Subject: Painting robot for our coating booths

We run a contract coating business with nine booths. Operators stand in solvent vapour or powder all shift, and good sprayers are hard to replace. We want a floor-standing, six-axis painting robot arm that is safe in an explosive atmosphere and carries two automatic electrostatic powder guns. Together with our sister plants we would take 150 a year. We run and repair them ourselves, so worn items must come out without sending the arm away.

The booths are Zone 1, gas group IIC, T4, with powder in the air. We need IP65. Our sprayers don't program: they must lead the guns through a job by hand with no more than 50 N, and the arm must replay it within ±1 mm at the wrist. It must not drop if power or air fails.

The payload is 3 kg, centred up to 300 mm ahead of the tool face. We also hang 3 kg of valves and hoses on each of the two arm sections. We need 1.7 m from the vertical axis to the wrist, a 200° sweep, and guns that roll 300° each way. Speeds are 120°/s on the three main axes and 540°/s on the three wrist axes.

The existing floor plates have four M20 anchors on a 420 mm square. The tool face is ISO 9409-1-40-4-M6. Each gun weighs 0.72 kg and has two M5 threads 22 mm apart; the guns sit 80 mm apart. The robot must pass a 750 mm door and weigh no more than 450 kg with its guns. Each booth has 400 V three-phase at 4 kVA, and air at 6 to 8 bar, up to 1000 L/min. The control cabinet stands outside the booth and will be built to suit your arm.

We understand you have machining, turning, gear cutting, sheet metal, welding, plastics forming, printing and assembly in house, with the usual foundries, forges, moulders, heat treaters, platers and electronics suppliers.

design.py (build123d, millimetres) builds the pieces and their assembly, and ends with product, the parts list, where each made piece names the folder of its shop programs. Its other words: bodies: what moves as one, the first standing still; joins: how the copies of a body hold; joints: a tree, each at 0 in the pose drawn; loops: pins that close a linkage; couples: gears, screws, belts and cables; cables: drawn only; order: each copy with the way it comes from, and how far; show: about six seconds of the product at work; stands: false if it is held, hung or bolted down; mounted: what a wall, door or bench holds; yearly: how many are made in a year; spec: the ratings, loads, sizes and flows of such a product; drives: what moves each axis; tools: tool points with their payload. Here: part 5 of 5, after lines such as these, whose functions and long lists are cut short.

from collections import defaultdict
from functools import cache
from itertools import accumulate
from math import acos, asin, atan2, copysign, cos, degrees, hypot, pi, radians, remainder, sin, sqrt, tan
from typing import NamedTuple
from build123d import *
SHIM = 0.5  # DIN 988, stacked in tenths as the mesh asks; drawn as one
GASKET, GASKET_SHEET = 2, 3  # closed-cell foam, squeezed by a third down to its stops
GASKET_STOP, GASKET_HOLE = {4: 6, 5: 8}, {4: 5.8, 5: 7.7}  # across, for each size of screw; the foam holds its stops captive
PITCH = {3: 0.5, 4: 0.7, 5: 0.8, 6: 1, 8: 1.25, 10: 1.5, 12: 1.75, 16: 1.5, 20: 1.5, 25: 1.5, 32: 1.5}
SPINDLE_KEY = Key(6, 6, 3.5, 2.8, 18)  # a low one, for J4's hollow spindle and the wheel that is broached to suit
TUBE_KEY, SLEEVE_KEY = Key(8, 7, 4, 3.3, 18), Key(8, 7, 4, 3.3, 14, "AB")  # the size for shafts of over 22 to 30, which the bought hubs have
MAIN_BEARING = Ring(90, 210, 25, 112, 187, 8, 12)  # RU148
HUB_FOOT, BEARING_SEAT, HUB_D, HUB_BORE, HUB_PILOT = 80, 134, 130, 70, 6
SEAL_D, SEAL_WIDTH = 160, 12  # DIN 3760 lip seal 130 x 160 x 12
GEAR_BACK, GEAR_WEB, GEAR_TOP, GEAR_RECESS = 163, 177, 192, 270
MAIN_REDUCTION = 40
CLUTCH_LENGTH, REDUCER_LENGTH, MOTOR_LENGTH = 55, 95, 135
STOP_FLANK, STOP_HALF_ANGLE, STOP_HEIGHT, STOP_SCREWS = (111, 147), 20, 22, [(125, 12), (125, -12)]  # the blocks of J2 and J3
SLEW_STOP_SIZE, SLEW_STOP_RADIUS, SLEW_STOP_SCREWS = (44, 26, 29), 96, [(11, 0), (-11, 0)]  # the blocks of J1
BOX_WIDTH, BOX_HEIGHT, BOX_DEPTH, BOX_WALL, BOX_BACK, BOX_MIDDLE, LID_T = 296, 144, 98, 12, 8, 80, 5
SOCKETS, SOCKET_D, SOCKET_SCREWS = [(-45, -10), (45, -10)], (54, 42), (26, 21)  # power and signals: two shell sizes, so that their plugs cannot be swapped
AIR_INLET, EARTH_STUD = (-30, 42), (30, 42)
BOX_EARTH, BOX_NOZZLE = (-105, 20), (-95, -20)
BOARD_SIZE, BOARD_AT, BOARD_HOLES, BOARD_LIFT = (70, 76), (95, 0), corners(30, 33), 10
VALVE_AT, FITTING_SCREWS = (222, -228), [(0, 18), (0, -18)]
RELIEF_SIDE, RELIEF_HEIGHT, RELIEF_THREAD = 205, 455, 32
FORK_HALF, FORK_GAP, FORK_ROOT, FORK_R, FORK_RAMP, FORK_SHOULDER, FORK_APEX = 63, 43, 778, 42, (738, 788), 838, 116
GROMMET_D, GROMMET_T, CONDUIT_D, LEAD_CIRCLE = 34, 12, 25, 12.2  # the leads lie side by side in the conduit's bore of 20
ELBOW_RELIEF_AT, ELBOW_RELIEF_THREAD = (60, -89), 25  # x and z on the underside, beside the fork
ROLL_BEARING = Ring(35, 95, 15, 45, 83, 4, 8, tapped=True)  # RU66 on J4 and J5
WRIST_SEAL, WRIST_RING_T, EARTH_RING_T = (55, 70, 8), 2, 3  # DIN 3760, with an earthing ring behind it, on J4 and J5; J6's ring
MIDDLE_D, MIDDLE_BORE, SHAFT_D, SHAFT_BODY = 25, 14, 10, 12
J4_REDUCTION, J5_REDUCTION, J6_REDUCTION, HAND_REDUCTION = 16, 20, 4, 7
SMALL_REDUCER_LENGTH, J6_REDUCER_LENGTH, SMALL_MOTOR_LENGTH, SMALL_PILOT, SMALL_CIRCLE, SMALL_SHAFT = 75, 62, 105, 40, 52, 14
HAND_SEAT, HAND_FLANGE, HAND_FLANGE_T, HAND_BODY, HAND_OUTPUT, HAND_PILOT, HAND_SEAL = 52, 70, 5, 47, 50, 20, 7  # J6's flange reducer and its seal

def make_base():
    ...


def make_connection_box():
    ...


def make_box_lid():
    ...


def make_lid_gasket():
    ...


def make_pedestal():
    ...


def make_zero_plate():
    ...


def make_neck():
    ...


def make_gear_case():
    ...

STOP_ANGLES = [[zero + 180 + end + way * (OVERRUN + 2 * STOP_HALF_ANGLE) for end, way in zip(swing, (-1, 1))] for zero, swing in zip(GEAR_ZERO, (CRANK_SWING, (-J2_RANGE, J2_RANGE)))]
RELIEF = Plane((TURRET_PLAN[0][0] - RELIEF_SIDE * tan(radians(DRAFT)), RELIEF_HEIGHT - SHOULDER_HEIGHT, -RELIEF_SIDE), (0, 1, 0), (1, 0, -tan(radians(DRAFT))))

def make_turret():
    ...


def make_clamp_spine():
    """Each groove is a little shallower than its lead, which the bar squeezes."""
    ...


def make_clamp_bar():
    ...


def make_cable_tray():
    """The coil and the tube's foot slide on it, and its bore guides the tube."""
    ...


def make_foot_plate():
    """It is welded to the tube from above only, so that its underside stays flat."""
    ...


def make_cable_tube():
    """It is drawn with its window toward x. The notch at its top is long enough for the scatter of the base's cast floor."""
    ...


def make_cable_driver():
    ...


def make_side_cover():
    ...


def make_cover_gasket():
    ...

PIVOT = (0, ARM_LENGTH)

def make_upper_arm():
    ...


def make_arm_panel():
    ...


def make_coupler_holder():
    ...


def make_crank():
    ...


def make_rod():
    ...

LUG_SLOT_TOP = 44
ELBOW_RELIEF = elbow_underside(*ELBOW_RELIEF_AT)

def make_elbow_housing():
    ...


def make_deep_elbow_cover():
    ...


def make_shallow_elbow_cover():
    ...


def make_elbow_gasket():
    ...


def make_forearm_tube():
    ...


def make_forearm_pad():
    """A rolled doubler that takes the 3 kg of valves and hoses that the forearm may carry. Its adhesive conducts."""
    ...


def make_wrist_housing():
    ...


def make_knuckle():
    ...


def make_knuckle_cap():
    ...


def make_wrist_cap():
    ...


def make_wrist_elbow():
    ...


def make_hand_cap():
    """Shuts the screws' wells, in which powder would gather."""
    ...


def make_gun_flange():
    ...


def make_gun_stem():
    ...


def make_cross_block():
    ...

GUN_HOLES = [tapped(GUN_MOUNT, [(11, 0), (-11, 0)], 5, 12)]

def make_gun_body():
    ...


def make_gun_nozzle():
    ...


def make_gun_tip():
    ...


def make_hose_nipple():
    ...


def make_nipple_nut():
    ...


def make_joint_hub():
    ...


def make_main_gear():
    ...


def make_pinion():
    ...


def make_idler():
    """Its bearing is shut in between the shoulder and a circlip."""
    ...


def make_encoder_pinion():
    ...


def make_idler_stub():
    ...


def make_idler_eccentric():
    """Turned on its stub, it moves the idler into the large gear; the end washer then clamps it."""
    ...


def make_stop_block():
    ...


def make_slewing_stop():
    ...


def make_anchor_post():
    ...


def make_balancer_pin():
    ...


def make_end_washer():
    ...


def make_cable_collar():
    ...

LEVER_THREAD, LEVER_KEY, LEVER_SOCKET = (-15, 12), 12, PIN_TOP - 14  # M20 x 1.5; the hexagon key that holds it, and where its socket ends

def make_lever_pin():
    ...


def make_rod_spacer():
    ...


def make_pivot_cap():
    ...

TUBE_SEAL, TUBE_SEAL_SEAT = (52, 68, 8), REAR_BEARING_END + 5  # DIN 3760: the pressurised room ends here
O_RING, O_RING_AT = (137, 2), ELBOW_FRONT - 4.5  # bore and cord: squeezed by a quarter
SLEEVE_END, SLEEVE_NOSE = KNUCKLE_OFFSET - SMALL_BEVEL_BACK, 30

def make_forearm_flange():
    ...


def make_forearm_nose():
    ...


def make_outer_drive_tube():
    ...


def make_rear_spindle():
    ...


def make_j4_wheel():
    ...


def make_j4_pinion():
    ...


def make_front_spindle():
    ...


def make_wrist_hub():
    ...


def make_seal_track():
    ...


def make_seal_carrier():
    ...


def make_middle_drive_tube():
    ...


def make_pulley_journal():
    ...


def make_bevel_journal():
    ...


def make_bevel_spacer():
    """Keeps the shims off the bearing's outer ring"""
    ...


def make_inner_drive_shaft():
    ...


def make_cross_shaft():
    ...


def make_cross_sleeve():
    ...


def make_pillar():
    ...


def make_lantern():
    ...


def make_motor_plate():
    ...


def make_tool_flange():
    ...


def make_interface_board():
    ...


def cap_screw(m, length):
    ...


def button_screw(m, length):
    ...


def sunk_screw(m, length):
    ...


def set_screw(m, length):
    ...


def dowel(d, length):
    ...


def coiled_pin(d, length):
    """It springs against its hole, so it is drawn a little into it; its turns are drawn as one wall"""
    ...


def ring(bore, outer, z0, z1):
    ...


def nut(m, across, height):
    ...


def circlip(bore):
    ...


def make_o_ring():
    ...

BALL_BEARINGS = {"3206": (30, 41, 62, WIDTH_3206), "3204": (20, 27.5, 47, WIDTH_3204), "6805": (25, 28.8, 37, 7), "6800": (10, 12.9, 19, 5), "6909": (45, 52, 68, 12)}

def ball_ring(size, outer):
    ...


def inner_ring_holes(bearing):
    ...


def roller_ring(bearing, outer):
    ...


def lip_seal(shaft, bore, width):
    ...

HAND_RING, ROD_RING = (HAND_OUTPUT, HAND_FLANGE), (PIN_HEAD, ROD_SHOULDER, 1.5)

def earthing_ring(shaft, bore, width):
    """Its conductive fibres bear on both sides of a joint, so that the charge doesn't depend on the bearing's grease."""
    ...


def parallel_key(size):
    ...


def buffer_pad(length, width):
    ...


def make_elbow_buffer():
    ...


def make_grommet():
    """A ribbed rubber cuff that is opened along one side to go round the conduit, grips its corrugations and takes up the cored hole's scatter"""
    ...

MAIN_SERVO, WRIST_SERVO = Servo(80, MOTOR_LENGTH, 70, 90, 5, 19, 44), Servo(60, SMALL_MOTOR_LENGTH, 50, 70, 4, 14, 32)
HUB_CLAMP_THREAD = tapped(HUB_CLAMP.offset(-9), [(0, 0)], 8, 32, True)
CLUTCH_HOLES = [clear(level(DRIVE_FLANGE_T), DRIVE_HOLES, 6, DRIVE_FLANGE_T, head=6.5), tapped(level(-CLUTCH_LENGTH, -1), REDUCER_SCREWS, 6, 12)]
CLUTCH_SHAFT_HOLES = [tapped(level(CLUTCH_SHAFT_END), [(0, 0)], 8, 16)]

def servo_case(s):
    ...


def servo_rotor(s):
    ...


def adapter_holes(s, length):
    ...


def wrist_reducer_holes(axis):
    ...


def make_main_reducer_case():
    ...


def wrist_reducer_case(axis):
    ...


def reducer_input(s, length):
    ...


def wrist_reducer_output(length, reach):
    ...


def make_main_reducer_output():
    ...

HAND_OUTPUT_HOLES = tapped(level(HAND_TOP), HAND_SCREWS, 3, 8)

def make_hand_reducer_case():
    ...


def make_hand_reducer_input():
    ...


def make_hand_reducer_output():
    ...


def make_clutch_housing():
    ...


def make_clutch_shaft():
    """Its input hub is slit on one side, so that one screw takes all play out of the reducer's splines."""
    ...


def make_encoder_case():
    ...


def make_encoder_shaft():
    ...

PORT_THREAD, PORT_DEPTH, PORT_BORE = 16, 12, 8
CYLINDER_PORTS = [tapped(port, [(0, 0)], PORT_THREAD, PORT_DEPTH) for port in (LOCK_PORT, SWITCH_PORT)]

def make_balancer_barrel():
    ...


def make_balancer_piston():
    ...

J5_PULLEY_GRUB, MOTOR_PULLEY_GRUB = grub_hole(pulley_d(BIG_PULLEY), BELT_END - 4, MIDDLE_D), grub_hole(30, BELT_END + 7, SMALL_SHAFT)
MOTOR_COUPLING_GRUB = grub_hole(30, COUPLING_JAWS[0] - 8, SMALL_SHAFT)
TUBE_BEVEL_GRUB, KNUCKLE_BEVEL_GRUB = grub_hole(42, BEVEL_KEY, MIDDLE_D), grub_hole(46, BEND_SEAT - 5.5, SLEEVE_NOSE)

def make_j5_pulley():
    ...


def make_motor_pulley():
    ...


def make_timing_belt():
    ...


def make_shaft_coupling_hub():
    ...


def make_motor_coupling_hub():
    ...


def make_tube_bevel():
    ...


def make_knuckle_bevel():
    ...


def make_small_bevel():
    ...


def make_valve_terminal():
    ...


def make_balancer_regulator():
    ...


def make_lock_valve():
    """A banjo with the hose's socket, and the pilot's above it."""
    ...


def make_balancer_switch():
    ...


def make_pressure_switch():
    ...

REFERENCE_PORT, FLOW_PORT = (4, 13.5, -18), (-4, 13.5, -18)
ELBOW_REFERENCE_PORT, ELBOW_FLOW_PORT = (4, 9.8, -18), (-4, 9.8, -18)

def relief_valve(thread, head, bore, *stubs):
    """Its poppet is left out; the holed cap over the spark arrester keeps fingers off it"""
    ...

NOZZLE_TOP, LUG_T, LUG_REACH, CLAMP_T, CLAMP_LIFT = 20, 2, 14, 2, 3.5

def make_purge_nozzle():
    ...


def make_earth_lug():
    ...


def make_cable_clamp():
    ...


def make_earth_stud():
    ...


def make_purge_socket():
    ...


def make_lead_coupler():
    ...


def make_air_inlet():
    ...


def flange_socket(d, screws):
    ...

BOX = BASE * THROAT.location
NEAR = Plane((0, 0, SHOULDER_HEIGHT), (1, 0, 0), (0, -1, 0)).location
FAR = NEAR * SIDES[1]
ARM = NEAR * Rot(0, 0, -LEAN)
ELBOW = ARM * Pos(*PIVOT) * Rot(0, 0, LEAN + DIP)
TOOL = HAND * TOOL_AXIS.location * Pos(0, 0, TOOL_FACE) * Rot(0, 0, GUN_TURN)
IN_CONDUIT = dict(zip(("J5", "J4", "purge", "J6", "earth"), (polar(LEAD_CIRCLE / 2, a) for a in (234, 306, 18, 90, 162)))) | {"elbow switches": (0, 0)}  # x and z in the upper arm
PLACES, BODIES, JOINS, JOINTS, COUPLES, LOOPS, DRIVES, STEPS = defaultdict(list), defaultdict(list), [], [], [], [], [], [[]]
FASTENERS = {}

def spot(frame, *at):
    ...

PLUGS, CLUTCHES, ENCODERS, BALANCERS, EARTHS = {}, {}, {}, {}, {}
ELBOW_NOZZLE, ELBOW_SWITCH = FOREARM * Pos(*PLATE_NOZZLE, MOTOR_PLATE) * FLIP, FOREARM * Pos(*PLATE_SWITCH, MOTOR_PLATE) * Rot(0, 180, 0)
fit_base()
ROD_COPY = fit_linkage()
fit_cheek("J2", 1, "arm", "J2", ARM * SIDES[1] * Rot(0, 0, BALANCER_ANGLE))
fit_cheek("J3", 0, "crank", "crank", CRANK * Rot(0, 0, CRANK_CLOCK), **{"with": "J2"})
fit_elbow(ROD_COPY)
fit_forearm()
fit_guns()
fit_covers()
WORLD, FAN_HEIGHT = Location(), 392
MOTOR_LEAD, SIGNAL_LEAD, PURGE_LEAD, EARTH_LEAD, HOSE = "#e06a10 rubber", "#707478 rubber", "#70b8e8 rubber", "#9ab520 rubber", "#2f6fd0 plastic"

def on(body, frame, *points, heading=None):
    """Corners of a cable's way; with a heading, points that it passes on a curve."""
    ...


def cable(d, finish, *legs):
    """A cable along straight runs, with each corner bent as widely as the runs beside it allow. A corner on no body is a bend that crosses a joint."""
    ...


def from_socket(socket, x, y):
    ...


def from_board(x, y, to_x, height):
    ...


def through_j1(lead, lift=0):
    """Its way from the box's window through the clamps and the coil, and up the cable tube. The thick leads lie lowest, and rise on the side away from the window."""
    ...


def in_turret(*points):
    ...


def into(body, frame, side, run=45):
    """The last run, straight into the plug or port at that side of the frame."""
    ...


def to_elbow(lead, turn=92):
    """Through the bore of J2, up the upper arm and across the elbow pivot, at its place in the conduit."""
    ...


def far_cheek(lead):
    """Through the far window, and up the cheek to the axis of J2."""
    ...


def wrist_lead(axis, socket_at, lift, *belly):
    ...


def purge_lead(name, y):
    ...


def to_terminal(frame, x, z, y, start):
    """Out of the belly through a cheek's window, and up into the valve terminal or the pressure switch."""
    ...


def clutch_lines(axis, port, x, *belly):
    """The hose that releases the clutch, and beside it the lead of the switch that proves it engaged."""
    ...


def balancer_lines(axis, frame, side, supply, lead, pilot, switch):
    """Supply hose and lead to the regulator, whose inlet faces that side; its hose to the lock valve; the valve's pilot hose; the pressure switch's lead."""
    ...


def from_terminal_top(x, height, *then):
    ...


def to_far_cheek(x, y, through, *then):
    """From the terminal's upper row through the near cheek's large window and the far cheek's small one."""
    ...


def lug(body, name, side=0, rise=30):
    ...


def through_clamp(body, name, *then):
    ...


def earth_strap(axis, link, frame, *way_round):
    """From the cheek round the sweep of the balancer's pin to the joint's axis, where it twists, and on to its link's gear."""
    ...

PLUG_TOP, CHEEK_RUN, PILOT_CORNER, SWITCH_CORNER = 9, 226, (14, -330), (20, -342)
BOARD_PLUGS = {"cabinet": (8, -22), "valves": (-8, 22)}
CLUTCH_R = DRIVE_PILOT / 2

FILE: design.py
# Supply, all from the control cabinet outside the booth (400 V, 4 kVA), which is left out with its main switch, fuses, motor breakers, safety relay and purge controller:
#   motor power  400 V from six drives, through the power socket (18 phases and 7 earths); 2.5 A rated and 3.8 A peak on J1 to J3, 0.6 A and 0.9 A on J4 to J6, but 0.7 A at most on J6
#   brakes       24 V, 0.5 A each, from each drive's brake output, through the harness socket; the springs apply them when it is off
#   control      24 V, 2 A, through the harness socket to the interface board, where it is fused at 1 A
#   purge        five intrinsically safe circuits from the purge controller's barriers, through the purge socket, in blue leads of their own
#   earth        through the power socket, and again from the plant to the lid's stud; leads of 4 mm2 bond box, turret, upper arm, crank and elbow. Screws cross
#                each bonded lap, and earthing rings bridge the bearings of rod, J4, J5 and J6, so the gun bracket has less than 1 Mohm to the stud.
#                The covers' conductive paint is earthed by their screws
#   air          6 to 8 bar, 1000 L a minute, through the air inlet to the valve terminal
# Loads and their cables:
#   J1 to J3 motor, brake and motor encoder   drives 1 to 3, hybrid cables of 10 (4 x 1.0, 2 x 0.5 and a screened pair); the fourth core earths the motor,
#                                             and the encoder reports the thermistor to the drive, which trips on overload
#   J4 to J6 motor, brake and motor encoder   drives 4 to 6, hybrid cables of 7 (4 x 0.5, 2 x 0.25 and a screened pair), with a coupler each behind the arm's panel;
#                                             from there on they are a spare part with their conduit, and their plugs pass the holes when the grommets are out
#   the six hybrid cables' small cores        leave them behind the power socket, and cross to the harness socket in a loom of 10 (30 of its 61 poles)
#   J1 to J3 joint encoders                   second encoder inputs of drives 1 to 3, screened cables of 5 from the harness socket (15 poles)
#   two clutch valves, in series              the safety relay's two channels, through the board's two relays and a cable of 7 (11 poles); either valve alone vents all clutches
#   three clutch switches                     the safety relay's feedback inputs, cables of 4 to the valve terminal and on in the same cable
#   two balancer regulators                   the board's fused rail and the controller's two set points, in the same cable and on in cables of 4
#   two balancer switches                     the board's fused rail, cables of 4 from the valve terminal. Each one's lower contact feeds its pilot valve, and its two
#                                             contacts in series feed one of the board's relays and an input of the controller
#   purge valve, turret's two switches        the purge controller, a cable of 4 each
#   elbow's pressure switch and flow switch   the purge controller, one cable of 4 through the conduit (4 poles)
# The stop buttons on cabinet and pendant, the booth door and a loss of overpressure each open the drives' contactor, drop the brakes and cut both clutch
# channels, so the springs engage the clutches and the brakes hold the joints. The clutches are released only in teaching, at rest, while the enabling grip
# is held and while both balancer switches are made; automatic running needs all three clutch switches made.
# The balancers pull with 72 N m a bar: 5.2 bar carry J2 (5.7 with the arms' rated loads) and 2.4 bar J3 (2.7), so that the hand holds under 30 N anywhere in the range.
# Each switch is screwed into its cylinder, behind the lock valve, and its contacts are set 0.125 bar below and above that pressure. A dead regulator, a leak or a hose
# that is off therefore engages the clutches before either joint is more than 9 N m out of balance.
# Above the lower contact the pilot valve holds the lock valve open, and the air goes in and out through the relieving regulator: 535 L a minute at full speed, for
# which the hoses of 10 lose 0.2 bar. Below it, or with the pilot hose off or the power cut, the lock valve lets air in only, and the cylinder keeps what it has. At full speed the 0.2 bar passes the lower contact, so the lock valve then closes and reopens in each stroke.
# Purge air leaves the valve terminal into the near cheek, and by two hoses into the box and the elbow. The box's comes back through J1, and leaves with the turret's by
# the relief valve on the turret's back. The elbow has a relief valve of its own, which opens first: its flow switch needs 250 L a minute, and the conduit alone
# brings 150 at most, so a kinked hose or a clogged throttle is found. The forearm tube holds nothing electric, and a lip seal shuts it off from the elbow.
# Only when both flow switches have proved five changes of their rooms, 190 L in all, are motors, encoders and board powered; a loss of overpressure in turret
# or elbow cuts them all. The motors' heat goes through their flanges into the castings.
# The guns' powder hoses and leads belong to the paint plant, and are left out.
CABLES = [
    cable(10, MOTOR_LEAD, from_socket(0, -8, -16), through_j1("J1"), in_turret((-105, -75, FAN_HEIGHT + 30), (-170, -95, 470)), into("turret", PLUGS["J1"], (0, 0, 12), 50)),
    cable(10, MOTOR_LEAD, from_socket(0, 6, -16), through_j1("J2"), in_turret((-40, -112, FAN_HEIGHT), (-125, -112, FAN_HEIGHT + 10)), into("turret", PLUGS["J2"], (11, 0, 0), 53)),
    cable(10, MOTOR_LEAD, from_socket(0, 14, 10), through_j1("J3", 4), in_turret((125, 75, FAN_HEIGHT + 10)), into("turret", PLUGS["J3"], (11, 0, 0), 70)),
    wrist_lead("J4", (2, 16), 20, (-95, 58, FAN_HEIGHT + 9)), wrist_lead("J5", (-8, 12), 5, (-75, 54, FAN_HEIGHT + 30)), wrist_lead("J6", (-14, 3), 20, (-100, 60, FAN_HEIGHT + 40)),
    cable(10, SIGNAL_LEAD, on("base", BOX, *((at[0] + x, at[1] - 3, z) for at, x, z in ((SOCKETS[0], 14, BOX_DEPTH - 13), (SOCKETS[0], 14, 52), (SOCKETS[1], -12, 52), (SOCKETS[1], -12, BOX_DEPTH - 13))))),
    cable(5, SIGNAL_LEAD, from_socket(1, -6, -14), through_j1("J1 encoder", -3), in_turret((-60, 10, FAN_HEIGHT - 8), (-85, 110, FAN_HEIGHT - 18), (-85, 110, 426)), into("turret", ENCODERS["J1"], (0, 0, -0.1), 45)),
    cable(5, SIGNAL_LEAD, from_socket(1, -8, 12), through_j1("J2 encoder"), in_turret((-30, 85, FAN_HEIGHT), (-118, 90, 445)), into("turret", ENCODERS["J2"], (0, 0, -0.1), 40)),
    cable(5, SIGNAL_LEAD, from_socket(1, 2, 12), through_j1("J3 encoder"), in_turret((160, 10, FAN_HEIGHT + 10)), into("turret", ENCODERS["J3"], (0, 0, -0.1), 60)),
    cable(7, SIGNAL_LEAD, on("base", BOX, (SOCKETS[1][0] + 8, BOARD_PLUGS["cabinet"][1], BOX_DEPTH - 13), (SOCKETS[1][0] + 8, BOARD_PLUGS["cabinet"][1], 58)), from_board(*BOARD_PLUGS["cabinet"], 0, 58)[1::-1]),
    cable(7, SIGNAL_LEAD, from_board(*BOARD_PLUGS["valves"], 30, 54), through_j1("valves", 7), to_terminal(NEAR, 238, 160, -340, 33)),
    cable(4, PURGE_LEAD, purge_lead("purge valve", -6), to_terminal(NEAR, 229, 160, -345, 45)),
    cable(4, PURGE_LEAD, purge_lead("pressure switch", -2), in_turret((-85, 10, FAN_HEIGHT + 50), (-130, 62, 450)), to_terminal(FAR, 216, 167, -330, 75)),
    cable(4, PURGE_LEAD, purge_lead("flow switch", 2), in_turret((140, 50, FAN_HEIGHT + 20)), on("turret", FAR, (-150, -265, 100), (-150, -265, 180)), into("turret", NEAR * RELIEF.location * Pos(*FLOW_PORT[:2]), (0, 0, FLOW_PORT[2]), 40)),
    cable(4, EARTH_LEAD, on("base", BOX, (SOCKETS[0][0] - 20, SOCKETS[0][1] - 6, BOX_DEPTH - 13), (SOCKETS[0][0] - 20, SOCKETS[0][1] - 6, 45)), lug("base", "box", -4)),
    cable(4, EARTH_LEAD, lug("base", "lid", rise=20)[::-1], lug("base", "box", 4, 45)),
    cable(4, EARTH_LEAD, through_clamp("base", "box"), through_j1("earth", -20), in_turret((20, 70, FAN_HEIGHT - 20), (150, 60, FAN_HEIGHT - 20)),
          on("turret", NEAR, (185, -385, 40), (185, -385, 182)), lug("turret", "J3", -2.5, 28)),
    earth_strap("J2", "arm", FAR, (160, -32, 208), (62, -32, 208), (62, 8, 208)),
    earth_strap("J3", "crank", NEAR, (160, -32, 208), (120, 80, 208), (10, 145, 208), (-70, 105, 226), (-25, 15, 226)),
    cable(4, EARTH_LEAD, lug("arm", "arm", rise=28)[::-1], on("arm", ARM, (IN_CONDUIT["earth"][0], -IN_CONDUIT["earth"][1], -GEAR_TOP - 15)), to_elbow("earth"), lug("forearm", "elbow", rise=20)),
    cable(CONDUIT_D, "#28282a plastic", on("arm", ARM, (0, FORK_ROOT - GROMMET_T - 15, 0), (0, FORK_ROOT + 4, 0)), on(None, ARM, (*PIVOT, 0)),
          on("forearm", ELBOW, (0, LUG_SLOT_TOP - 2, 0), (0, LUG_SLOT_TOP + GROMMET_T + 10, 0))),
    cable(10, HOSE, on("base", BOX, (*AIR_INLET, BOX_DEPTH - 9), (*AIR_INLET, 70), (-8, 24, 10)), through_j1("air", 24), to_terminal(NEAR, 247, 171, -365, 0)),
    cable(6, HOSE, to_terminal(NEAR, 218, 160, -352, -70)[::-1], in_turret((140, 100, 368), (-40, 100, 368), (-95, 74, FAN_HEIGHT + 14)), far_cheek("purge"), to_elbow("purge", 82), into("forearm", ELBOW_NOZZLE, (0, 0, NOZZLE_TOP), 25)),
    cable(6, HOSE, into("base", BOX * Pos(*BOX_NOZZLE, BOX_BACK), (0, 0, NOZZLE_TOP), 20)[::-1], on("base", BOX, (-40, -32, 50), (-30, -28, 0)), through_j1("purge", -30),
          in_turret((30, -95, FAN_HEIGHT - 20)), to_terminal(NEAR, 229, 173, -385, 80)),
    cable(4, HOSE, on("turret", FAR, (232, VALVE_AT[1] - 24, 175), (232, -400, 175), (160, -412, 175), (-120, -412, 175), (-170, -325, 175)), into("turret", NEAR * RELIEF.location * Pos(*REFERENCE_PORT[:2]), (0, 0, REFERENCE_PORT[2]), 20)),
    *clutch_lines("J1", (0, CLUTCH_R, 0), 205, (110, -62, 386)), *clutch_lines("J2", (0, -CLUTCH_R, 0), 211, (140, 110, 395)), *clutch_lines("J3", (CLUTCH_R, 0, 0), 196, (140, -70, 495)),
    *balancer_lines("J3", NEAR, 1, from_terminal_top(-26, 265, (115, -372, 225), (55, -372, 172)), from_terminal_top(-12, 228, (125, -392, 222), (55, -389, 172)),
                    from_terminal_top(12, 290), from_terminal_top(24, 240)),
    *balancer_lines("J2", FAR, -1, to_far_cheek(189, -354, (-167, -298), (-140, -372, 172)), to_far_cheek(200, -340, (-148, -300), (-118, -355, 172)),
                    to_far_cheek(207, -332, (-138, -280), (*PILOT_CORNER, 184)), to_far_cheek(213, -338, (-136, -292), (*SWITCH_CORNER, 172))),
    cable(4, PURGE_LEAD, purge_lead("elbow switches", 6), in_turret((-118, 35, FAN_HEIGHT + 29)), far_cheek("elbow switches"), to_elbow("elbow switches", 77), into("forearm", ELBOW_SWITCH * Pos(6, 0, 20), (0, -24, 0), 35)),
    *(cable(4, finish, into("forearm", ELBOW_SWITCH * Pos(x, 0, z), (0, -24, 0), drop)[::-1], into("forearm", ELBOW * ELBOW_RELIEF.location * Pos(*port[:2]), (0, 0, port[2]), 25))
      for finish, x, z, drop, port in ((PURGE_LEAD, -6, 12, 45, ELBOW_FLOW_PORT), (HOSE, -6, 22, 38, ELBOW_REFERENCE_PORT))),
]


def copies(piece, shape):
    return [place * shape for place in PLACES[piece]]


if __name__ == "__main__":
    assembly = Compound(children=[
        *copies("Base", make_base()),  # Base
        *copies("Cable tray", make_cable_tray()),  # Cable tray
        *copies("Clamp spine", make_clamp_spine()),  # Clamp spine
        *copies("Clamp bar", make_clamp_bar()),  # Clamp bar
        *copies("Cable tube", make_cable_tube()),  # Cable tube
        *copies("Foot plate", make_foot_plate()),  # Foot plate
        *copies("Pedestal", make_pedestal()),  # Pedestal
        *copies("Zero plate", make_zero_plate()),  # Zero plate
        *copies("Joint hub", make_joint_hub()),  # Joint hub
        *copies("Neck", make_neck()),  # Neck
        *copies("Lip seal", lip_seal(HUB_D, SEAL_D, SEAL_WIDTH)),  # Lip seal
        *copies("RU148 inner ring", roller_ring(MAIN_BEARING, False)),  # RU148 inner ring
        *copies("RU148 outer ring", roller_ring(MAIN_BEARING, True)),  # RU148 outer ring
        *copies("Gear case", make_gear_case()),  # Gear case
        *copies("Main gear", make_main_gear()),  # Main gear
        *copies("Cable collar", make_cable_collar()),  # Cable collar
        *copies("Slewing stop", make_slewing_stop()),  # Slewing stop
        *copies("Turret", make_turret()),  # Turret
        *copies("Slewing buffer", buffer_pad(SLEW_STOP_SIZE[0], SLEW_STOP_SIZE[2] - 3)),  # Slewing buffer
        *copies("Cable driver", make_cable_driver()),  # Cable driver
        *copies("Clutch housing", make_clutch_housing()),  # Clutch housing
        *copies("Clutch shaft", make_clutch_shaft()),  # Clutch shaft
        *copies("Main reducer case", make_main_reducer_case()),  # Main reducer case
        *copies("Main reducer input", reducer_input(MAIN_SERVO, REDUCER_LENGTH)),  # Main reducer input
        *copies("Main reducer output", make_main_reducer_output()),  # Main reducer output
        *copies("Main motor case", servo_case(MAIN_SERVO)),  # Main motor case
        *copies("Main motor rotor", servo_rotor(MAIN_SERVO)),  # Main motor rotor
        *copies("Pinion", make_pinion()),  # Pinion
        *copies("End washer", make_end_washer()),  # End washer
        *copies("Encoder case", make_encoder_case()),  # Encoder case
        *copies("Encoder shaft", make_encoder_shaft()),  # Encoder shaft
        *copies("Encoder pinion", make_encoder_pinion()),  # Encoder pinion
        *copies("Rod", make_rod()),  # Rod
        *copies("Rod earthing ring", earthing_ring(*ROD_RING)),  # Rod earthing ring
        *copies("Bearing 3204 inner ring", ball_ring("3204", False)),  # Bearing 3204 inner ring
        *copies("Bearing 3204 outer ring", ball_ring("3204", True)),  # Bearing 3204 outer ring
        *copies("Circlip 47", circlip(47)),  # Circlip 47
        *copies("Lever pin", make_lever_pin()),  # Lever pin
        *copies("Rod spacer", make_rod_spacer()),  # Rod spacer
        *copies("Crank", make_crank()),  # Crank
        *copies("Lever nut", nut(20, 30, 18)),  # Lever nut
        *copies("Upper arm", make_upper_arm()),  # Upper arm
        *copies("Grommet", make_grommet()),  # Grommet
        *copies("Coupler holder", make_coupler_holder()),  # Coupler holder
        *copies("Lead coupler", make_lead_coupler()),  # Lead coupler
        *copies("Arm panel", make_arm_panel()),  # Arm panel
        *copies("Elbow buffer", make_elbow_buffer()),  # Elbow buffer
        *copies("Stop block", make_stop_block()),  # Stop block
        *copies("Buffer", buffer_pad(STOP_FLANK[1] - STOP_FLANK[0], STOP_HEIGHT - 2)),  # Buffer
        *copies("Earth lug", make_earth_lug()),  # Earth lug
        *copies("Cable clamp", make_cable_clamp()),  # Cable clamp
        *copies("Idler", make_idler()),  # Idler
        *copies("Idler stub", make_idler_stub()),  # Idler stub
        *copies("Bearing 3206 inner ring", ball_ring("3206", False)),  # Bearing 3206 inner ring
        *copies("Bearing 3206 outer ring", ball_ring("3206", True)),  # Bearing 3206 outer ring
        *copies("Circlip 62", circlip(62)),  # Circlip 62
        *copies("Idler eccentric", make_idler_eccentric()),  # Idler eccentric
        *copies("Pressure switch", make_pressure_switch()),  # Pressure switch
        *copies("Anchor post", make_anchor_post()),  # Anchor post
        *copies("Balancer pin", make_balancer_pin()),  # Balancer pin
        *copies("Balancer barrel", make_balancer_barrel()),  # Balancer barrel
        *copies("Balancer piston", make_balancer_piston()),  # Balancer piston
        *copies("Lock valve", make_lock_valve()),  # Lock valve
        *copies("Balancer switch", make_balancer_switch()),  # Balancer switch
        *copies("Balancer regulator", make_balancer_regulator()),  # Balancer regulator
        *copies("Washer M12", ring(13, 24, 0, 2.5)),  # Washer M12
        *copies("Valve terminal", make_valve_terminal()),  # Valve terminal
        *copies("Elbow housing", make_elbow_housing()),  # Elbow housing
        *copies("Pivot cap", make_pivot_cap()),  # Pivot cap
        *copies("Motor plate", make_motor_plate()),  # Motor plate
        *copies("Pillar", make_pillar()),  # Pillar
        *copies("Purge nozzle", make_purge_nozzle()),  # Purge nozzle
        *copies("J6 reducer case", wrist_reducer_case("J6")),  # J6 reducer case
        *copies("J6 reducer input", reducer_input(WRIST_SERVO, J6_REDUCER_LENGTH)),  # J6 reducer input
        *copies("J6 reducer output", wrist_reducer_output(J6_REDUCER_LENGTH, 35)),  # J6 reducer output
        *copies("Wrist motor case", servo_case(WRIST_SERVO)),  # Wrist motor case
        *copies("Wrist motor rotor", servo_rotor(WRIST_SERVO)),  # Wrist motor rotor
        *copies("Motor coupling hub", make_motor_coupling_hub()),  # Motor coupling hub
        *copies("Lantern", make_lantern()),  # Lantern
        *copies("J4 reducer case", wrist_reducer_case("J4")),  # J4 reducer case
        *copies("J4 reducer input", reducer_input(WRIST_SERVO, SMALL_REDUCER_LENGTH)),  # J4 reducer input
        *copies("J4 reducer output", wrist_reducer_output(SMALL_REDUCER_LENGTH, 40)),  # J4 reducer output
        *copies("J4 pinion", make_j4_pinion()),  # J4 pinion
        *copies("J5 reducer case", wrist_reducer_case("J5")),  # J5 reducer case
        *copies("J5 reducer input", reducer_input(WRIST_SERVO, SMALL_REDUCER_LENGTH)),  # J5 reducer input
        *copies("J5 reducer output", wrist_reducer_output(SMALL_REDUCER_LENGTH, 40)),  # J5 reducer output
        *copies("Motor pulley", make_motor_pulley()),  # Motor pulley
        *copies("Timing belt", make_timing_belt()),  # Timing belt
        *copies("Forearm flange", make_forearm_flange()),  # Forearm flange
        *copies("O-ring", make_o_ring()),  # O-ring
        *copies("Tube seal", lip_seal(*TUBE_SEAL)),  # Tube seal
        *copies("Forearm tube", make_forearm_tube()),  # Forearm tube
        *copies("Forearm nose", make_forearm_nose()),  # Forearm nose
        *copies("Forearm pad", make_forearm_pad()),  # Forearm pad
        *copies("Bearing 6909 inner ring", ball_ring("6909", False)),  # Bearing 6909 inner ring
        *copies("Bearing 6909 outer ring", ball_ring("6909", True)),  # Bearing 6909 outer ring
        *copies("Front spindle", make_front_spindle()),  # Front spindle
        *copies("RU66 inner ring", roller_ring(ROLL_BEARING, False)),  # RU66 inner ring
        *copies("RU66 outer ring", roller_ring(ROLL_BEARING, True)),  # RU66 outer ring
        *copies("Outer drive tube", make_outer_drive_tube()),  # Outer drive tube
        *copies("Rear spindle", make_rear_spindle()),  # Rear spindle
        *copies("Bearing 6805 inner ring", ball_ring("6805", False)),  # Bearing 6805 inner ring
        *copies("Bearing 6805 outer ring", ball_ring("6805", True)),  # Bearing 6805 outer ring
        *copies("Wrist housing", make_wrist_housing()),  # Wrist housing
        *copies("Seal carrier", make_seal_carrier()),  # Seal carrier
        *copies("Wrist earthing ring", earthing_ring(*WRIST_SEAL[:2], WRIST_RING_T)),  # Wrist earthing ring
        *copies("Wrist seal", lip_seal(*WRIST_SEAL)),  # Wrist seal
        *copies("Seal track", make_seal_track()),  # Seal track
        *copies("Wrist hub", make_wrist_hub()),  # Wrist hub
        *copies("Middle drive tube", make_middle_drive_tube()),  # Middle drive tube
        *copies("Pulley journal", make_pulley_journal()),  # Pulley journal
        *copies("Bevel journal", make_bevel_journal()),  # Bevel journal
        *copies("Bevel spacer", make_bevel_spacer()),  # Bevel spacer
        *copies("Shim 25x35", ring(MIDDLE_D + 0.1, 35, 0, SHIM)),  # Shim 25x35
        *copies("Bearing 6800 inner ring", ball_ring("6800", False)),  # Bearing 6800 inner ring
        *copies("Bearing 6800 outer ring", ball_ring("6800", True)),  # Bearing 6800 outer ring
        *copies("Key 6x18", parallel_key(SPINDLE_KEY)),  # Key 6x18
        *copies("Key 8x18", parallel_key(TUBE_KEY)),  # Key 8x18
        *copies("Tube bevel", make_tube_bevel()),  # Tube bevel
        *copies("Inner drive shaft", make_inner_drive_shaft()),  # Inner drive shaft
        *copies("Small bevel", make_small_bevel()),  # Small bevel
        *copies("J4 wheel", make_j4_wheel()),  # J4 wheel
        *copies("J5 pulley", make_j5_pulley()),  # J5 pulley
        *copies("Shaft coupling hub", make_shaft_coupling_hub()),  # Shaft coupling hub
        *copies("Cross sleeve", make_cross_sleeve()),  # Cross sleeve
        *copies("Shim 30x42", ring(SLEEVE_NOSE + 0.1, 42, 0, SHIM)),  # Shim 30x42
        *copies("Key 8x14", parallel_key(SLEEVE_KEY)),  # Key 8x14
        *copies("Knuckle bevel", make_knuckle_bevel()),  # Knuckle bevel
        *copies("Cross shaft", make_cross_shaft()),  # Cross shaft
        *copies("Knuckle", make_knuckle()),  # Knuckle
        *copies("Hand reducer case", make_hand_reducer_case()),  # Hand reducer case
        *copies("Hand reducer input", make_hand_reducer_input()),  # Hand reducer input
        *copies("Hand reducer output", make_hand_reducer_output()),  # Hand reducer output
        *copies("Hand earthing ring", earthing_ring(*HAND_RING, EARTH_RING_T)),  # Hand earthing ring
        *copies("Hand seal", lip_seal(*HAND_RING, HAND_SEAL)),  # Hand seal
        *copies("Wrist elbow", make_wrist_elbow()),  # Wrist elbow
        *copies("Wrist cap", make_wrist_cap()),  # Wrist cap
        *copies("Knuckle cap", make_knuckle_cap()),  # Knuckle cap
        *copies("Hand cap", make_hand_cap()),  # Hand cap
        *copies("Tool flange", make_tool_flange()),  # Tool flange
        *copies("Gun flange", make_gun_flange()),  # Gun flange
        *copies("Gun stem", make_gun_stem()),  # Gun stem
        *copies("Cross block", make_cross_block()),  # Cross block
        *copies("Gun body", make_gun_body()),  # Gun body
        *copies("Gun nozzle", make_gun_nozzle()),  # Gun nozzle
        *copies("Gun tip", make_gun_tip()),  # Gun tip
        *copies("Hose nipple", make_hose_nipple()),  # Hose nipple
        *copies("Nipple nut", make_nipple_nut()),  # Nipple nut
        *copies("Connection box", make_connection_box()),  # Connection box
        *copies("Board spacer", ring(3.4, 6, 0, BOARD_LIFT)),  # Board spacer
        *copies("Interface board", make_interface_board()),  # Interface board
        *copies("Purge socket", make_purge_socket()),  # Purge socket
        *copies("Lid gasket", make_lid_gasket()),  # Lid gasket
        *copies("Gasket stop M5", ring(5.3, GASKET_STOP[5], 0, GASKET)),  # Gasket stop M5
        *copies("Box lid", make_box_lid()),  # Box lid
        *copies("Power socket", flange_socket(SOCKET_D[0], SOCKET_SCREWS[0])),  # Power socket
        *copies("Harness socket", flange_socket(SOCKET_D[1], SOCKET_SCREWS[1])),  # Harness socket
        *copies("Sealing washer M4", ring(4.3, 9, 0, 0.8)),  # Sealing washer M4
        *copies("Air inlet", make_air_inlet()),  # Air inlet
        *copies("Inlet nut", nut(20, 30, 10)),  # Inlet nut
        *copies("Earth stud", make_earth_stud()),  # Earth stud
        *copies("Nut M6", nut(6, 10, 5.2)),  # Nut M6
        *copies("Relief valve", relief_valve(RELIEF_THREAD, 44, 24, REFERENCE_PORT, FLOW_PORT)),  # Relief valve
        *copies("Elbow relief valve", relief_valve(ELBOW_RELIEF_THREAD, 34, 17, ELBOW_REFERENCE_PORT, ELBOW_FLOW_PORT)),  # Elbow relief valve
        *copies("Cover gasket", make_cover_gasket()),  # Cover gasket
        *copies("Side cover", make_side_cover()),  # Side cover
        *copies("Elbow gasket", make_elbow_gasket()),  # Elbow gasket
        *copies("Gasket stop M4", ring(4.3, GASKET_STOP[4], 0, GASKET)),  # Gasket stop M4
        *copies("Deep elbow cover", make_deep_elbow_cover()),  # Deep elbow cover
        *copies("Shallow elbow cover", make_shallow_elbow_cover()),  # Shallow elbow cover
        *copies("Dowel 8x40", dowel(8, 40)),  # Dowel 8x40
        *copies("Screw M10x45", cap_screw(10, 45)),  # Screw M10x45
        *copies("Sunk screw M4x12", sunk_screw(4, 12)),  # Sunk screw M4x12
        *copies("Dowel 8x20", dowel(8, 20)),  # Dowel 8x20
        *copies("Screw M8x30", cap_screw(8, 30)),  # Screw M8x30
        *copies("Screw M8x10", cap_screw(8, 10)),  # Screw M8x10
        *copies("Sunk screw M8x25", sunk_screw(8, 25)),  # Sunk screw M8x25
        *copies("Screw M8x120", cap_screw(8, 120)),  # Screw M8x120
        *copies("Screw M10x30", cap_screw(10, 30)),  # Screw M10x30
        *copies("Dowel 8x50", dowel(8, 50)),  # Dowel 8x50
        *copies("Button screw M5x12", button_screw(5, 12)),  # Button screw M5x12
        *copies("Screw M10x35", cap_screw(10, 35)),  # Screw M10x35
        *copies("Screw M4x12", cap_screw(4, 12)),  # Screw M4x12
        *copies("Screw M6x20", cap_screw(6, 20)),  # Screw M6x20
        *copies("Screw M5x16", cap_screw(5, 16)),  # Screw M5x16
        *copies("Sunk screw M8x20", sunk_screw(8, 20)),  # Sunk screw M8x20
        *copies("Screw M6x16", cap_screw(6, 16)),  # Screw M6x16
        *copies("Coiled pin 3x22", coiled_pin(3, 22)),  # Coiled pin 3x22
        *copies("Screw M8x70", cap_screw(8, 70)),  # Screw M8x70
        *copies("Screw M4x70", cap_screw(4, 70)),  # Screw M4x70
        *copies("Sunk screw M4x8", sunk_screw(4, 8)),  # Sunk screw M4x8
        *copies("Dowel 20x55", dowel(20, 55)),  # Dowel 20x55
        *copies("Screw M10x25", cap_screw(10, 25)),  # Screw M10x25
        *copies("Screw M6x10", cap_screw(6, 10)),  # Screw M6x10
        *copies("Screw M4x8", cap_screw(4, 8)),  # Screw M4x8
        *copies("Screw M4x35", cap_screw(4, 35)),  # Screw M4x35
        *copies("Screw M12x110", cap_screw(12, 110)),  # Screw M12x110
        *copies("Screw M8x110", cap_screw(8, 110)),  # Screw M8x110
        *copies("Sunk screw M6x16", sunk_screw(6, 16)),  # Sunk screw M6x16
        *copies("Screw M4x16", cap_screw(4, 16)),  # Screw M4x16
        *copies("Set screw M5x6", set_screw(5, 6)),  # Set screw M5x6
        *copies("Screw M5x60", cap_screw(5, 60)),  # Screw M5x60
        *copies("Screw M5x12", cap_screw(5, 12)),  # Screw M5x12
        *copies("Button screw M5x16", button_screw(5, 16)),  # Button screw M5x16
        *copies("Sunk screw M6x25", sunk_screw(6, 25)),  # Sunk screw M6x25
        *copies("Sunk screw M4x10", sunk_screw(4, 10)),  # Sunk screw M4x10
        *copies("Screw M4x45", cap_screw(4, 45)),  # Screw M4x45
        *copies("Coiled pin 3x18", coiled_pin(3, 18)),  # Coiled pin 3x18
        *copies("Set screw M5x12", set_screw(5, 12)),  # Set screw M5x12
        *copies("Coiled pin 3x28", coiled_pin(3, 28)),  # Coiled pin 3x28
        *copies("Set screw M5x5", set_screw(5, 5)),  # Set screw M5x5
        *copies("Screw M4x25", cap_screw(4, 25)),  # Screw M4x25
        *copies("Screw M3x12", cap_screw(3, 12)),  # Screw M3x12
        *copies("Screw M3x16", cap_screw(3, 16)),  # Screw M3x16
        *copies("Sunk screw M3x8", sunk_screw(3, 8)),  # Sunk screw M3x8
        *copies("Dowel 4x12", dowel(4, 12)),  # Dowel 4x12
        *copies("Screw M8x35", cap_screw(8, 35)),  # Screw M8x35
        *copies("Dowel 6x12", dowel(6, 12)),  # Dowel 6x12
        *copies("Screw M8x20", cap_screw(8, 20)),  # Screw M8x20
        *copies("Screw M5x40", cap_screw(5, 40)),  # Screw M5x40
        *copies("Screw M8x40", cap_screw(8, 40)),  # Screw M8x40
        *copies("Screw M6x8", cap_screw(6, 8)),  # Screw M6x8
        *copies("Button screw M4x10", button_screw(4, 10)),  # Button screw M4x10
        *copies("Button screw M4x12", button_screw(4, 12)),  # Button screw M4x12
        *copies("Sunk screw M5x12", sunk_screw(5, 12)),  # Sunk screw M5x12
        *copies("Dowel 8x60", dowel(8, 60)),  # Dowel 8x60
        *copies("Screw M8x25", cap_screw(8, 25)),  # Screw M8x25
        *copies("Screw M4x55", cap_screw(4, 55)),  # Screw M4x55
        *copies("Screw M4x30", cap_screw(4, 30)),  # Screw M4x30
    ])

GREEN, BLACK = "#0b8a14 paint", "#2b2b2d paint"
ALUMINIUM, CAST_ALUMINIUM, STEEL, GEAR_STEEL = "aluminium 6061-T6", "aluminium A356", "steel C45", "alloy steel 42CrMo4"
MADE = {
    ("ductile iron", GREEN): ["Base"],
    ("mild steel S235", GREEN): ["Pedestal"],
    (CAST_ALUMINIUM, GREEN): ["Turret", "Upper arm", "Elbow housing"],  # solution treated and aged to T6 before they are machined
    (ALUMINIUM, BLACK): ["Knuckle", "Wrist elbow", "Hand cap"],
    (ALUMINIUM, GREEN): ["Connection box", "Wrist housing", "Box lid", "Gear case", "Arm panel", "Rod", "Forearm flange", "Forearm tube", "Forearm nose", "Wrist cap", "Zero plate"],
    ("aluminium 5052-H32", GREEN): ["Forearm pad"],
    (ALUMINIUM, "#3a3a3c paint"): ["Knuckle cap"],
    (ALUMINIUM, "aluminium"): ["Outer drive tube", "Middle drive tube", "Seal carrier", "Wrist hub", "Lantern", "Pillar", "Gun flange", "Gun stem", "Cross block",
                               "Cable tube", "Foot plate", "Clamp spine", "Clamp bar"],
    (STEEL, BLACK): ["Neck"],
    (STEEL, GREEN): ["Crank", "Pivot cap"],
    (GEAR_STEEL, GREEN): ["Lever pin"],  # pre-hardened bar
    (STEEL, "blackened steel"): ["Joint hub", "Rod spacer", "End washer", "Rear spindle", "Front spindle", "Cross sleeve", "Motor plate", "Idler eccentric", "Stop block", "Slewing stop",
                                 "Pulley journal", "Bevel journal", "Seal track"],
    ("steel DC01", "blackened steel"): ["Bevel spacer"],
    (GEAR_STEEL, "blackened steel"): ["Main gear", "Idler", "Pinion", "Idler stub", "Anchor post", "Balancer pin", "Inner drive shaft", "J4 wheel", "J4 pinion"],  # pre-hardened bar; the flanks of main gears, idlers and pinions are ground
    ("hardened shaft steel", "steel"): ["Cross shaft"],
    ("stainless steel 304", BLACK): ["Tool flange"],
    ("acetal (POM)", "white plastic"): ["Encoder pinion", "Cable collar", "Cable driver", "Coupler holder", "Cable tray"],
    ("ABS", "#28282a paint"): ["Side cover"],  # a conductive two-pack paint, which also keeps thinners off the plastic
    ("ABS", GREEN): ["Deep elbow cover", "Shallow elbow cover"],  # the same paint
    ("foam", "black rubber"): ["Cover gasket", "Elbow gasket", "Lid gasket"],  # closed-cell NBR
    ("FR4", "green plastic"): ["Interface board"],
}


def threads(*patterns):
    return [{"male": False, "d": h.d, "pitch": PITCH[h.d], "from": spot(h.plane.location, *p, 0), "to": spot(h.plane.location, *p, -h.depth)}
            for h in patterns if h.kind.startswith("tap") for p in h.points]


def stud(d, z0, z1):
    return [{"male": True, "d": d, "pitch": PITCH[d], "from": [0, 0, z0], "to": [0, 0, z1]}]


def bought(name, grams, finish="steel", material="steel", thread=None):
    return {"bought": name, "grams": grams, "finish": finish, "material": material, **({"threads": thread} if thread else {})}


MAIN_MOTOR = "AC servo motor 1 kW 400 V 3000 rpm (5000 at most), 80 flange, with 24 V brake, absolute encoder and thermistor"
WRIST_MOTOR = "AC servo motor 200 W 400 V 3000 rpm (5000 at most), 60 flange, with 24 V brake, absolute encoder and thermistor"
MAIN_REDUCER, HAND_REDUCER = f"low-backlash planetary reducer size 80, {MAIN_REDUCTION}:1, 3 arcmin of play at most, with splined shaft ISO 14 6 x 21 x 25", f"low-backlash planetary flange reducer size 47, {HAND_REDUCTION}:1, 20 N m rated"
CLUTCH, ENCODER = "tooth clutch 250 N m, spring applied, air released, with position switch, and clamping hub and shaft splined 6 x 21 x 25", "multi-turn absolute encoder 24 V, 8 shaft"
BALANCER, GUN = "low-friction air cylinder 100 x 200 with eyes, and two ports M16 x 1.5 on the rod's side", "automatic electrostatic powder gun"
PIECES = {name: {"folder": name.lower().replace(" ", "_"), "material": material, "finish": finish} for (material, finish), names in MADE.items() for name in names}
PIECES["Lever pin"]["threads"] = stud(20, *LEVER_THREAD)
PIECES |= {name: {"bought": standard} | ({"finish": "steel", "material": "steel"} if "coiled" in standard else {}) for name, standard in FASTENERS.items()}
PIECES |= {f"Bearing {size} {part} ring": {"bought": f"BEARING {size}"} for size in ("6800", "6805") for part in ("inner", "outer")}
for size, kind, inner_grams, outer_grams in (("6909", "ball", 45, 85), ("3204", "double-row angular contact ball", 55, 105), ("3206", "double-row angular contact ball", 110, 180)):
    name = "sealed {} bearing {}, {} x {} x {}".format(kind, size, BALL_BEARINGS[size][0], *BALL_BEARINGS[size][2:])
    PIECES[f"Bearing {size} inner ring"], PIECES[f"Bearing {size} outer ring"] = bought(name, inner_grams), bought(name, outer_grams)
for size, bearing, inner_grams, outer_grams in (("RU148", MAIN_BEARING, 1900, 3000), ("RU66", ROLL_BEARING, 230, 390)):
    PIECES[f"{size} inner ring"] = bought(f"sealed crossed roller bearing {size}", inner_grams, thread=threads(inner_ring_holes(bearing)))
    PIECES[f"{size} outer ring"] = bought(f"sealed crossed roller bearing {size}", outer_grams)
for axis, ratio, grams in (("J4", J4_REDUCTION, 750), ("J5", J5_REDUCTION, 790), ("J6", J6_REDUCTION, 600)):
    name = f"low-backlash planetary reducer size 60, {ratio}:1"
    PIECES[f"{axis} reducer case"] = bought(name, grams, "aluminium", thread=threads(*wrist_reducer_holes(axis)))
    PIECES[f"{axis} reducer input"], PIECES[f"{axis} reducer output"] = bought(name, 130), bought(name, 230)
for piece, sizes, grams in (("Lip seal", (HUB_D, SEAL_D, SEAL_WIDTH), 70), ("Tube seal", TUBE_SEAL, 14), ("Wrist seal", WRIST_SEAL, 14), ("Hand seal", HAND_RING + (HAND_SEAL,), 14)):
    PIECES[piece] = bought("radial shaft seal DIN 3760 {} x {} x {}".format(*sizes), grams, "black rubber", "rubber FKM")
for piece, sizes in (("Wrist", WRIST_SEAL[:2] + (WRIST_RING_T,)), ("Hand", HAND_RING + (EARTH_RING_T,)), ("Rod", ROD_RING)):
    PIECES[f"{piece} earthing ring"] = bought("shaft earthing ring of conductive fleece {} x {} x {}".format(*sizes), 1, "dark grey plastic", "felt")
for size in (SPINDLE_KEY, TUBE_KEY, SLEEVE_KEY):
    PIECES[size.name] = bought(f"parallel key DIN 6885 {size.form} {size.width} x {size.height} x {size.length}", round(size.width * size.height * size.length / 140))

PIECES |= {
    "Hand reducer case": bought(HAND_REDUCER, 260), "Hand reducer input": bought(HAND_REDUCER, 45), "Hand reducer output": bought(HAND_REDUCER, 290, thread=threads(HAND_OUTPUT_HOLES)),
    "Washer M12": {"bought": "ISO7089 M12"}, "Sealing washer M4": {"bought": "NYLON M4"}, "O-ring": {"bought": "ORING {}x{}".format(*O_RING)},
    "Lever nut": {"bought": "ISO4032 M20x1.5", "finish": GREEN}, "Inlet nut": {"bought": "ISO4035 M20x1.5"}, "Nut M6": {"bought": "ISO4032 M6"},
    "Circlip 47": bought("circlip for bores DIN 472 47 x 1.75", 6, "blackened steel", "spring steel"), "Circlip 62": bought("circlip for bores DIN 472 62 x 2", 11, "blackened steel", "spring steel"),
    "Shim 25x35": bought(f"shim ring DIN 988 25 x 35 x {SHIM}", 2), "Shim 30x42": bought(f"shim ring DIN 988 30 x 42 x {SHIM}", 3),
    "Gasket stop M4": bought("spacer 6 x 4.3 x 2", 0.2, "brass", "brass"), "Gasket stop M5": bought("spacer 8 x 5.3 x 2", 0.5, "brass", "brass"),
    "Buffer": bought("polyurethane buffer 36 x 20 x 24, 92 Shore A", 18, "#d08a20 plastic", "TPU"), "Slewing buffer": bought("polyurethane buffer 44 x 26 x 24, 92 Shore A", 30, "#d08a20 plastic", "TPU"),
    "Elbow buffer": bought("polyurethane bush 20 x 44 x 24, 92 Shore A", 35, "black plastic", "TPU"),
    "Lead coupler": bought("keyed hybrid line coupler 630 V, 8 poles and screen", 35, "black plastic", "PA6"),
    "Grommet": bought("slit grommet for 25 corrugated conduit in a 34 hole", 8, "black rubber", "rubber NBR"),
    "Main motor case": bought(MAIN_MOTOR, 2700, "black paint"), "Main motor rotor": bought(MAIN_MOTOR, 1000),
    "Wrist motor case": bought(WRIST_MOTOR, 1000, "black paint"), "Wrist motor rotor": bought(WRIST_MOTOR, 350),
    "Main reducer case": bought(MAIN_REDUCER, 1900, "aluminium", thread=threads(adapter_holes(MAIN_SERVO, REDUCER_LENGTH))),
    "Main reducer input": bought(MAIN_REDUCER, 300), "Main reducer output": bought(MAIN_REDUCER, 650),
    "Clutch housing": bought(CLUTCH, 2200, "blackened steel", thread=threads(*CLUTCH_HOLES)), "Clutch shaft": bought(CLUTCH, 1450, thread=threads(*CLUTCH_SHAFT_HOLES, HUB_CLAMP_THREAD)),
    "Encoder case": bought(ENCODER, 150, "aluminium", "aluminium"), "Encoder shaft": bought(ENCODER, 50),
    "Balancer barrel": bought(BALANCER, 2650, "aluminium", "aluminium", threads(*CYLINDER_PORTS)), "Balancer piston": bought(BALANCER, 1500),
    "J5 pulley": bought("timing pulley 40-8MGT-12, 25 bore with keyway 8 x 3.3", 290, "aluminium", "aluminium", threads(J5_PULLEY_GRUB)),
    "Motor pulley": bought("flanged timing pulley 22-8MGT-12, 14 bore with keyway", 290, thread=threads(MOTOR_PULLEY_GRUB)),
    "Timing belt": bought("antistatic carbon-cord timing belt 544-8MGT-12", 30, "black rubber", "TPU"),
    "Shaft coupling hub": bought("steel jaw coupling hub 30, 10 bore, for a cross pin", 70),
    "Motor coupling hub": bought("jaw coupling hub 30, 14 bore with keyway", 28, "aluminium", "aluminium", threads(MOTOR_COUPLING_GRUB)),
    "Tube bevel": bought("hardened and ground mitre gear m2 z30, paired to 0.04 backlash, 25 bore with keyway 8 x 3.3", 230, thread=threads(TUBE_BEVEL_GRUB)),
    "Knuckle bevel": bought("hardened and ground mitre gear m2 z30, paired to 0.04 backlash, 30 bore with keyway 8 x 3.3", 170, thread=threads(KNUCKLE_BEVEL_GRUB)),
    "Small bevel": bought("hardened mitre gear m1.5 z20, 10 bore", 32),
    "Valve terminal": bought("valve terminal 24 V 6 W: intrinsically safe purge valve, two clutch valves in series, two pilot valves, two supply outlets, five switch inputs", 480, "#4060a0 plastic", "aluminium"),
    "Balancer regulator": bought("relieving proportional pressure regulator 24 V 3 W, 0 to 10 V for 0 to 9 bar, 1500 L a minute, for 10 hose", 350, "#4060a0 plastic", "aluminium"),
    "Lock valve": bought("piloted non-return valve M16 x 1.5, 1500 L a minute, for 10 hose and 4 pilot hose", 90, "chrome", "brass", stud(PORT_THREAD, 0, 2 - PORT_DEPTH)),
    "Balancer switch": bought("pressure switch 1 to 10 bar with a lower and an upper contact, M16 x 1.5", 90, "grey plastic", "aluminium", stud(PORT_THREAD, 0, 2 - PORT_DEPTH)),
    "Pressure switch": bought("intrinsically safe purge overpressure switch, 0.5 to 5 mbar", 110, "grey plastic", "aluminium"),
    "Relief valve": bought("purge relief valve 10 mbar with intrinsically safe flow switch, spark arrester and O-ring, M32 x 1.5", 130, "blackened steel", thread=stud(RELIEF_THREAD, 0, -12)),
    "Elbow relief valve": bought("purge relief valve 5 mbar with intrinsically safe flow switch, spark arrester and O-ring, M25 x 1.5", 75, "blackened steel", thread=stud(ELBOW_RELIEF_THREAD, 0, -12)),
    "Purge nozzle": bought("push-in throttle with silencer for 6 hose, M6", 12, "brass", "brass", stud(6, 0, -7)),
    "Purge socket": bought("keyed 10-pole socket for intrinsically safe circuits, with O-ring, M20 x 1.5", 40, GREEN, "brass", stud(20, 0, -BOX_WALL)),
    "Air inlet": bought("bulkhead air fitting with O-ring, M20 x 1.5", 50, "chrome", "brass", stud(20, 0, -16)),
    "Earth stud": bought("earth stud with O-ring, M6", 9, "brass", "brass", stud(6, 0, -13) + stud(6, 3, 10)),
    "Cable clamp": bought("P-clip for a 4 cable", 1, "black plastic", "PA6"),
    "Earth lug": bought("tinned ring lug M6", 4, "copper", "copper"),
    "Power socket": bought("keyed Ex flange socket 25-pole 630 V 10 A, with gasket and cable clamp", 280, "aluminium", "aluminium"),
    "Harness socket": bought("keyed Ex flange socket 61-pole 50 V 3 A, with gasket and cable clamp", 190, "aluminium", "aluminium"),
    "Board spacer": bought("spacer 6 x 3.4 x 10", 0.5, "aluminium", "aluminium"),
    "Gun body": bought(GUN, 620, "#c4c012 plastic", "PP", threads(*GUN_HOLES)), "Gun nozzle": bought(GUN, 80, "black plastic", "PP"),
    "Gun tip": bought(GUN, 4, "#d8d8dc plastic", "PTFE"), "Hose nipple": bought(GUN, 8, "#b8b8bc plastic", "PTFE"), "Nipple nut": bought(GUN, 4, "black plastic", "PP"),
}

product = {
    "name": "Explosion-proof painting robot",
    "yearly": 150,
    "pieces": PIECES,
    "bodies": dict(BODIES),
    "joins": JOINS,
    "joints": JOINTS,
    "loops": LOOPS,
    "couples": COUPLES,
    "drives": DRIVES,
    "tools": [{"on": "Tool flange-1", "at": spot(TOOL), "payload_kg": 3}],
    "cables": CABLES,
    "order": STEPS[0],
    "show": [{"move": {"J1": 40, "J2": 35, "J3": 40, "J5": -15}, "seconds": 1.3},
             {"move": {"J1": -45, "J4": 40, "J6": 40}, "seconds": 1.5},
             {"move": {"J2": 75, "J3": 65, "J4": -30, "J5": 20}, "seconds": 1},
             {"move": {"J1": 80, "J6": -40}, "seconds": 1.6},
             {"move": {"J1": 0, "J2": 0, "J3": 0, "J4": 0, "J5": 0, "J6": 0}, "seconds": 1.3}],
    "stands": False,
    "mounted": ["Base-1"],
    "spec": {"grams": 403000,
             "volts": 400, "watts": 4000, "ip": 65, "mates": [["Tool flange-1", "PCD 40"], ["Base-1", "holes 420"]],
             "loads": [{"on": on_piece, "newtons": 30} for on_piece in ("Tool flange-1", "Forearm pad-1", "Arm panel-1")],
             "flows": [{"of": "air", "bar": 0.02, "in": spot(BOX, *BOX_NOZZLE, BOX_BACK + NOZZLE_TOP + 12), "out": spot(NEAR * RELIEF.location, 0, 0, 5), "bore": 20}]},
}
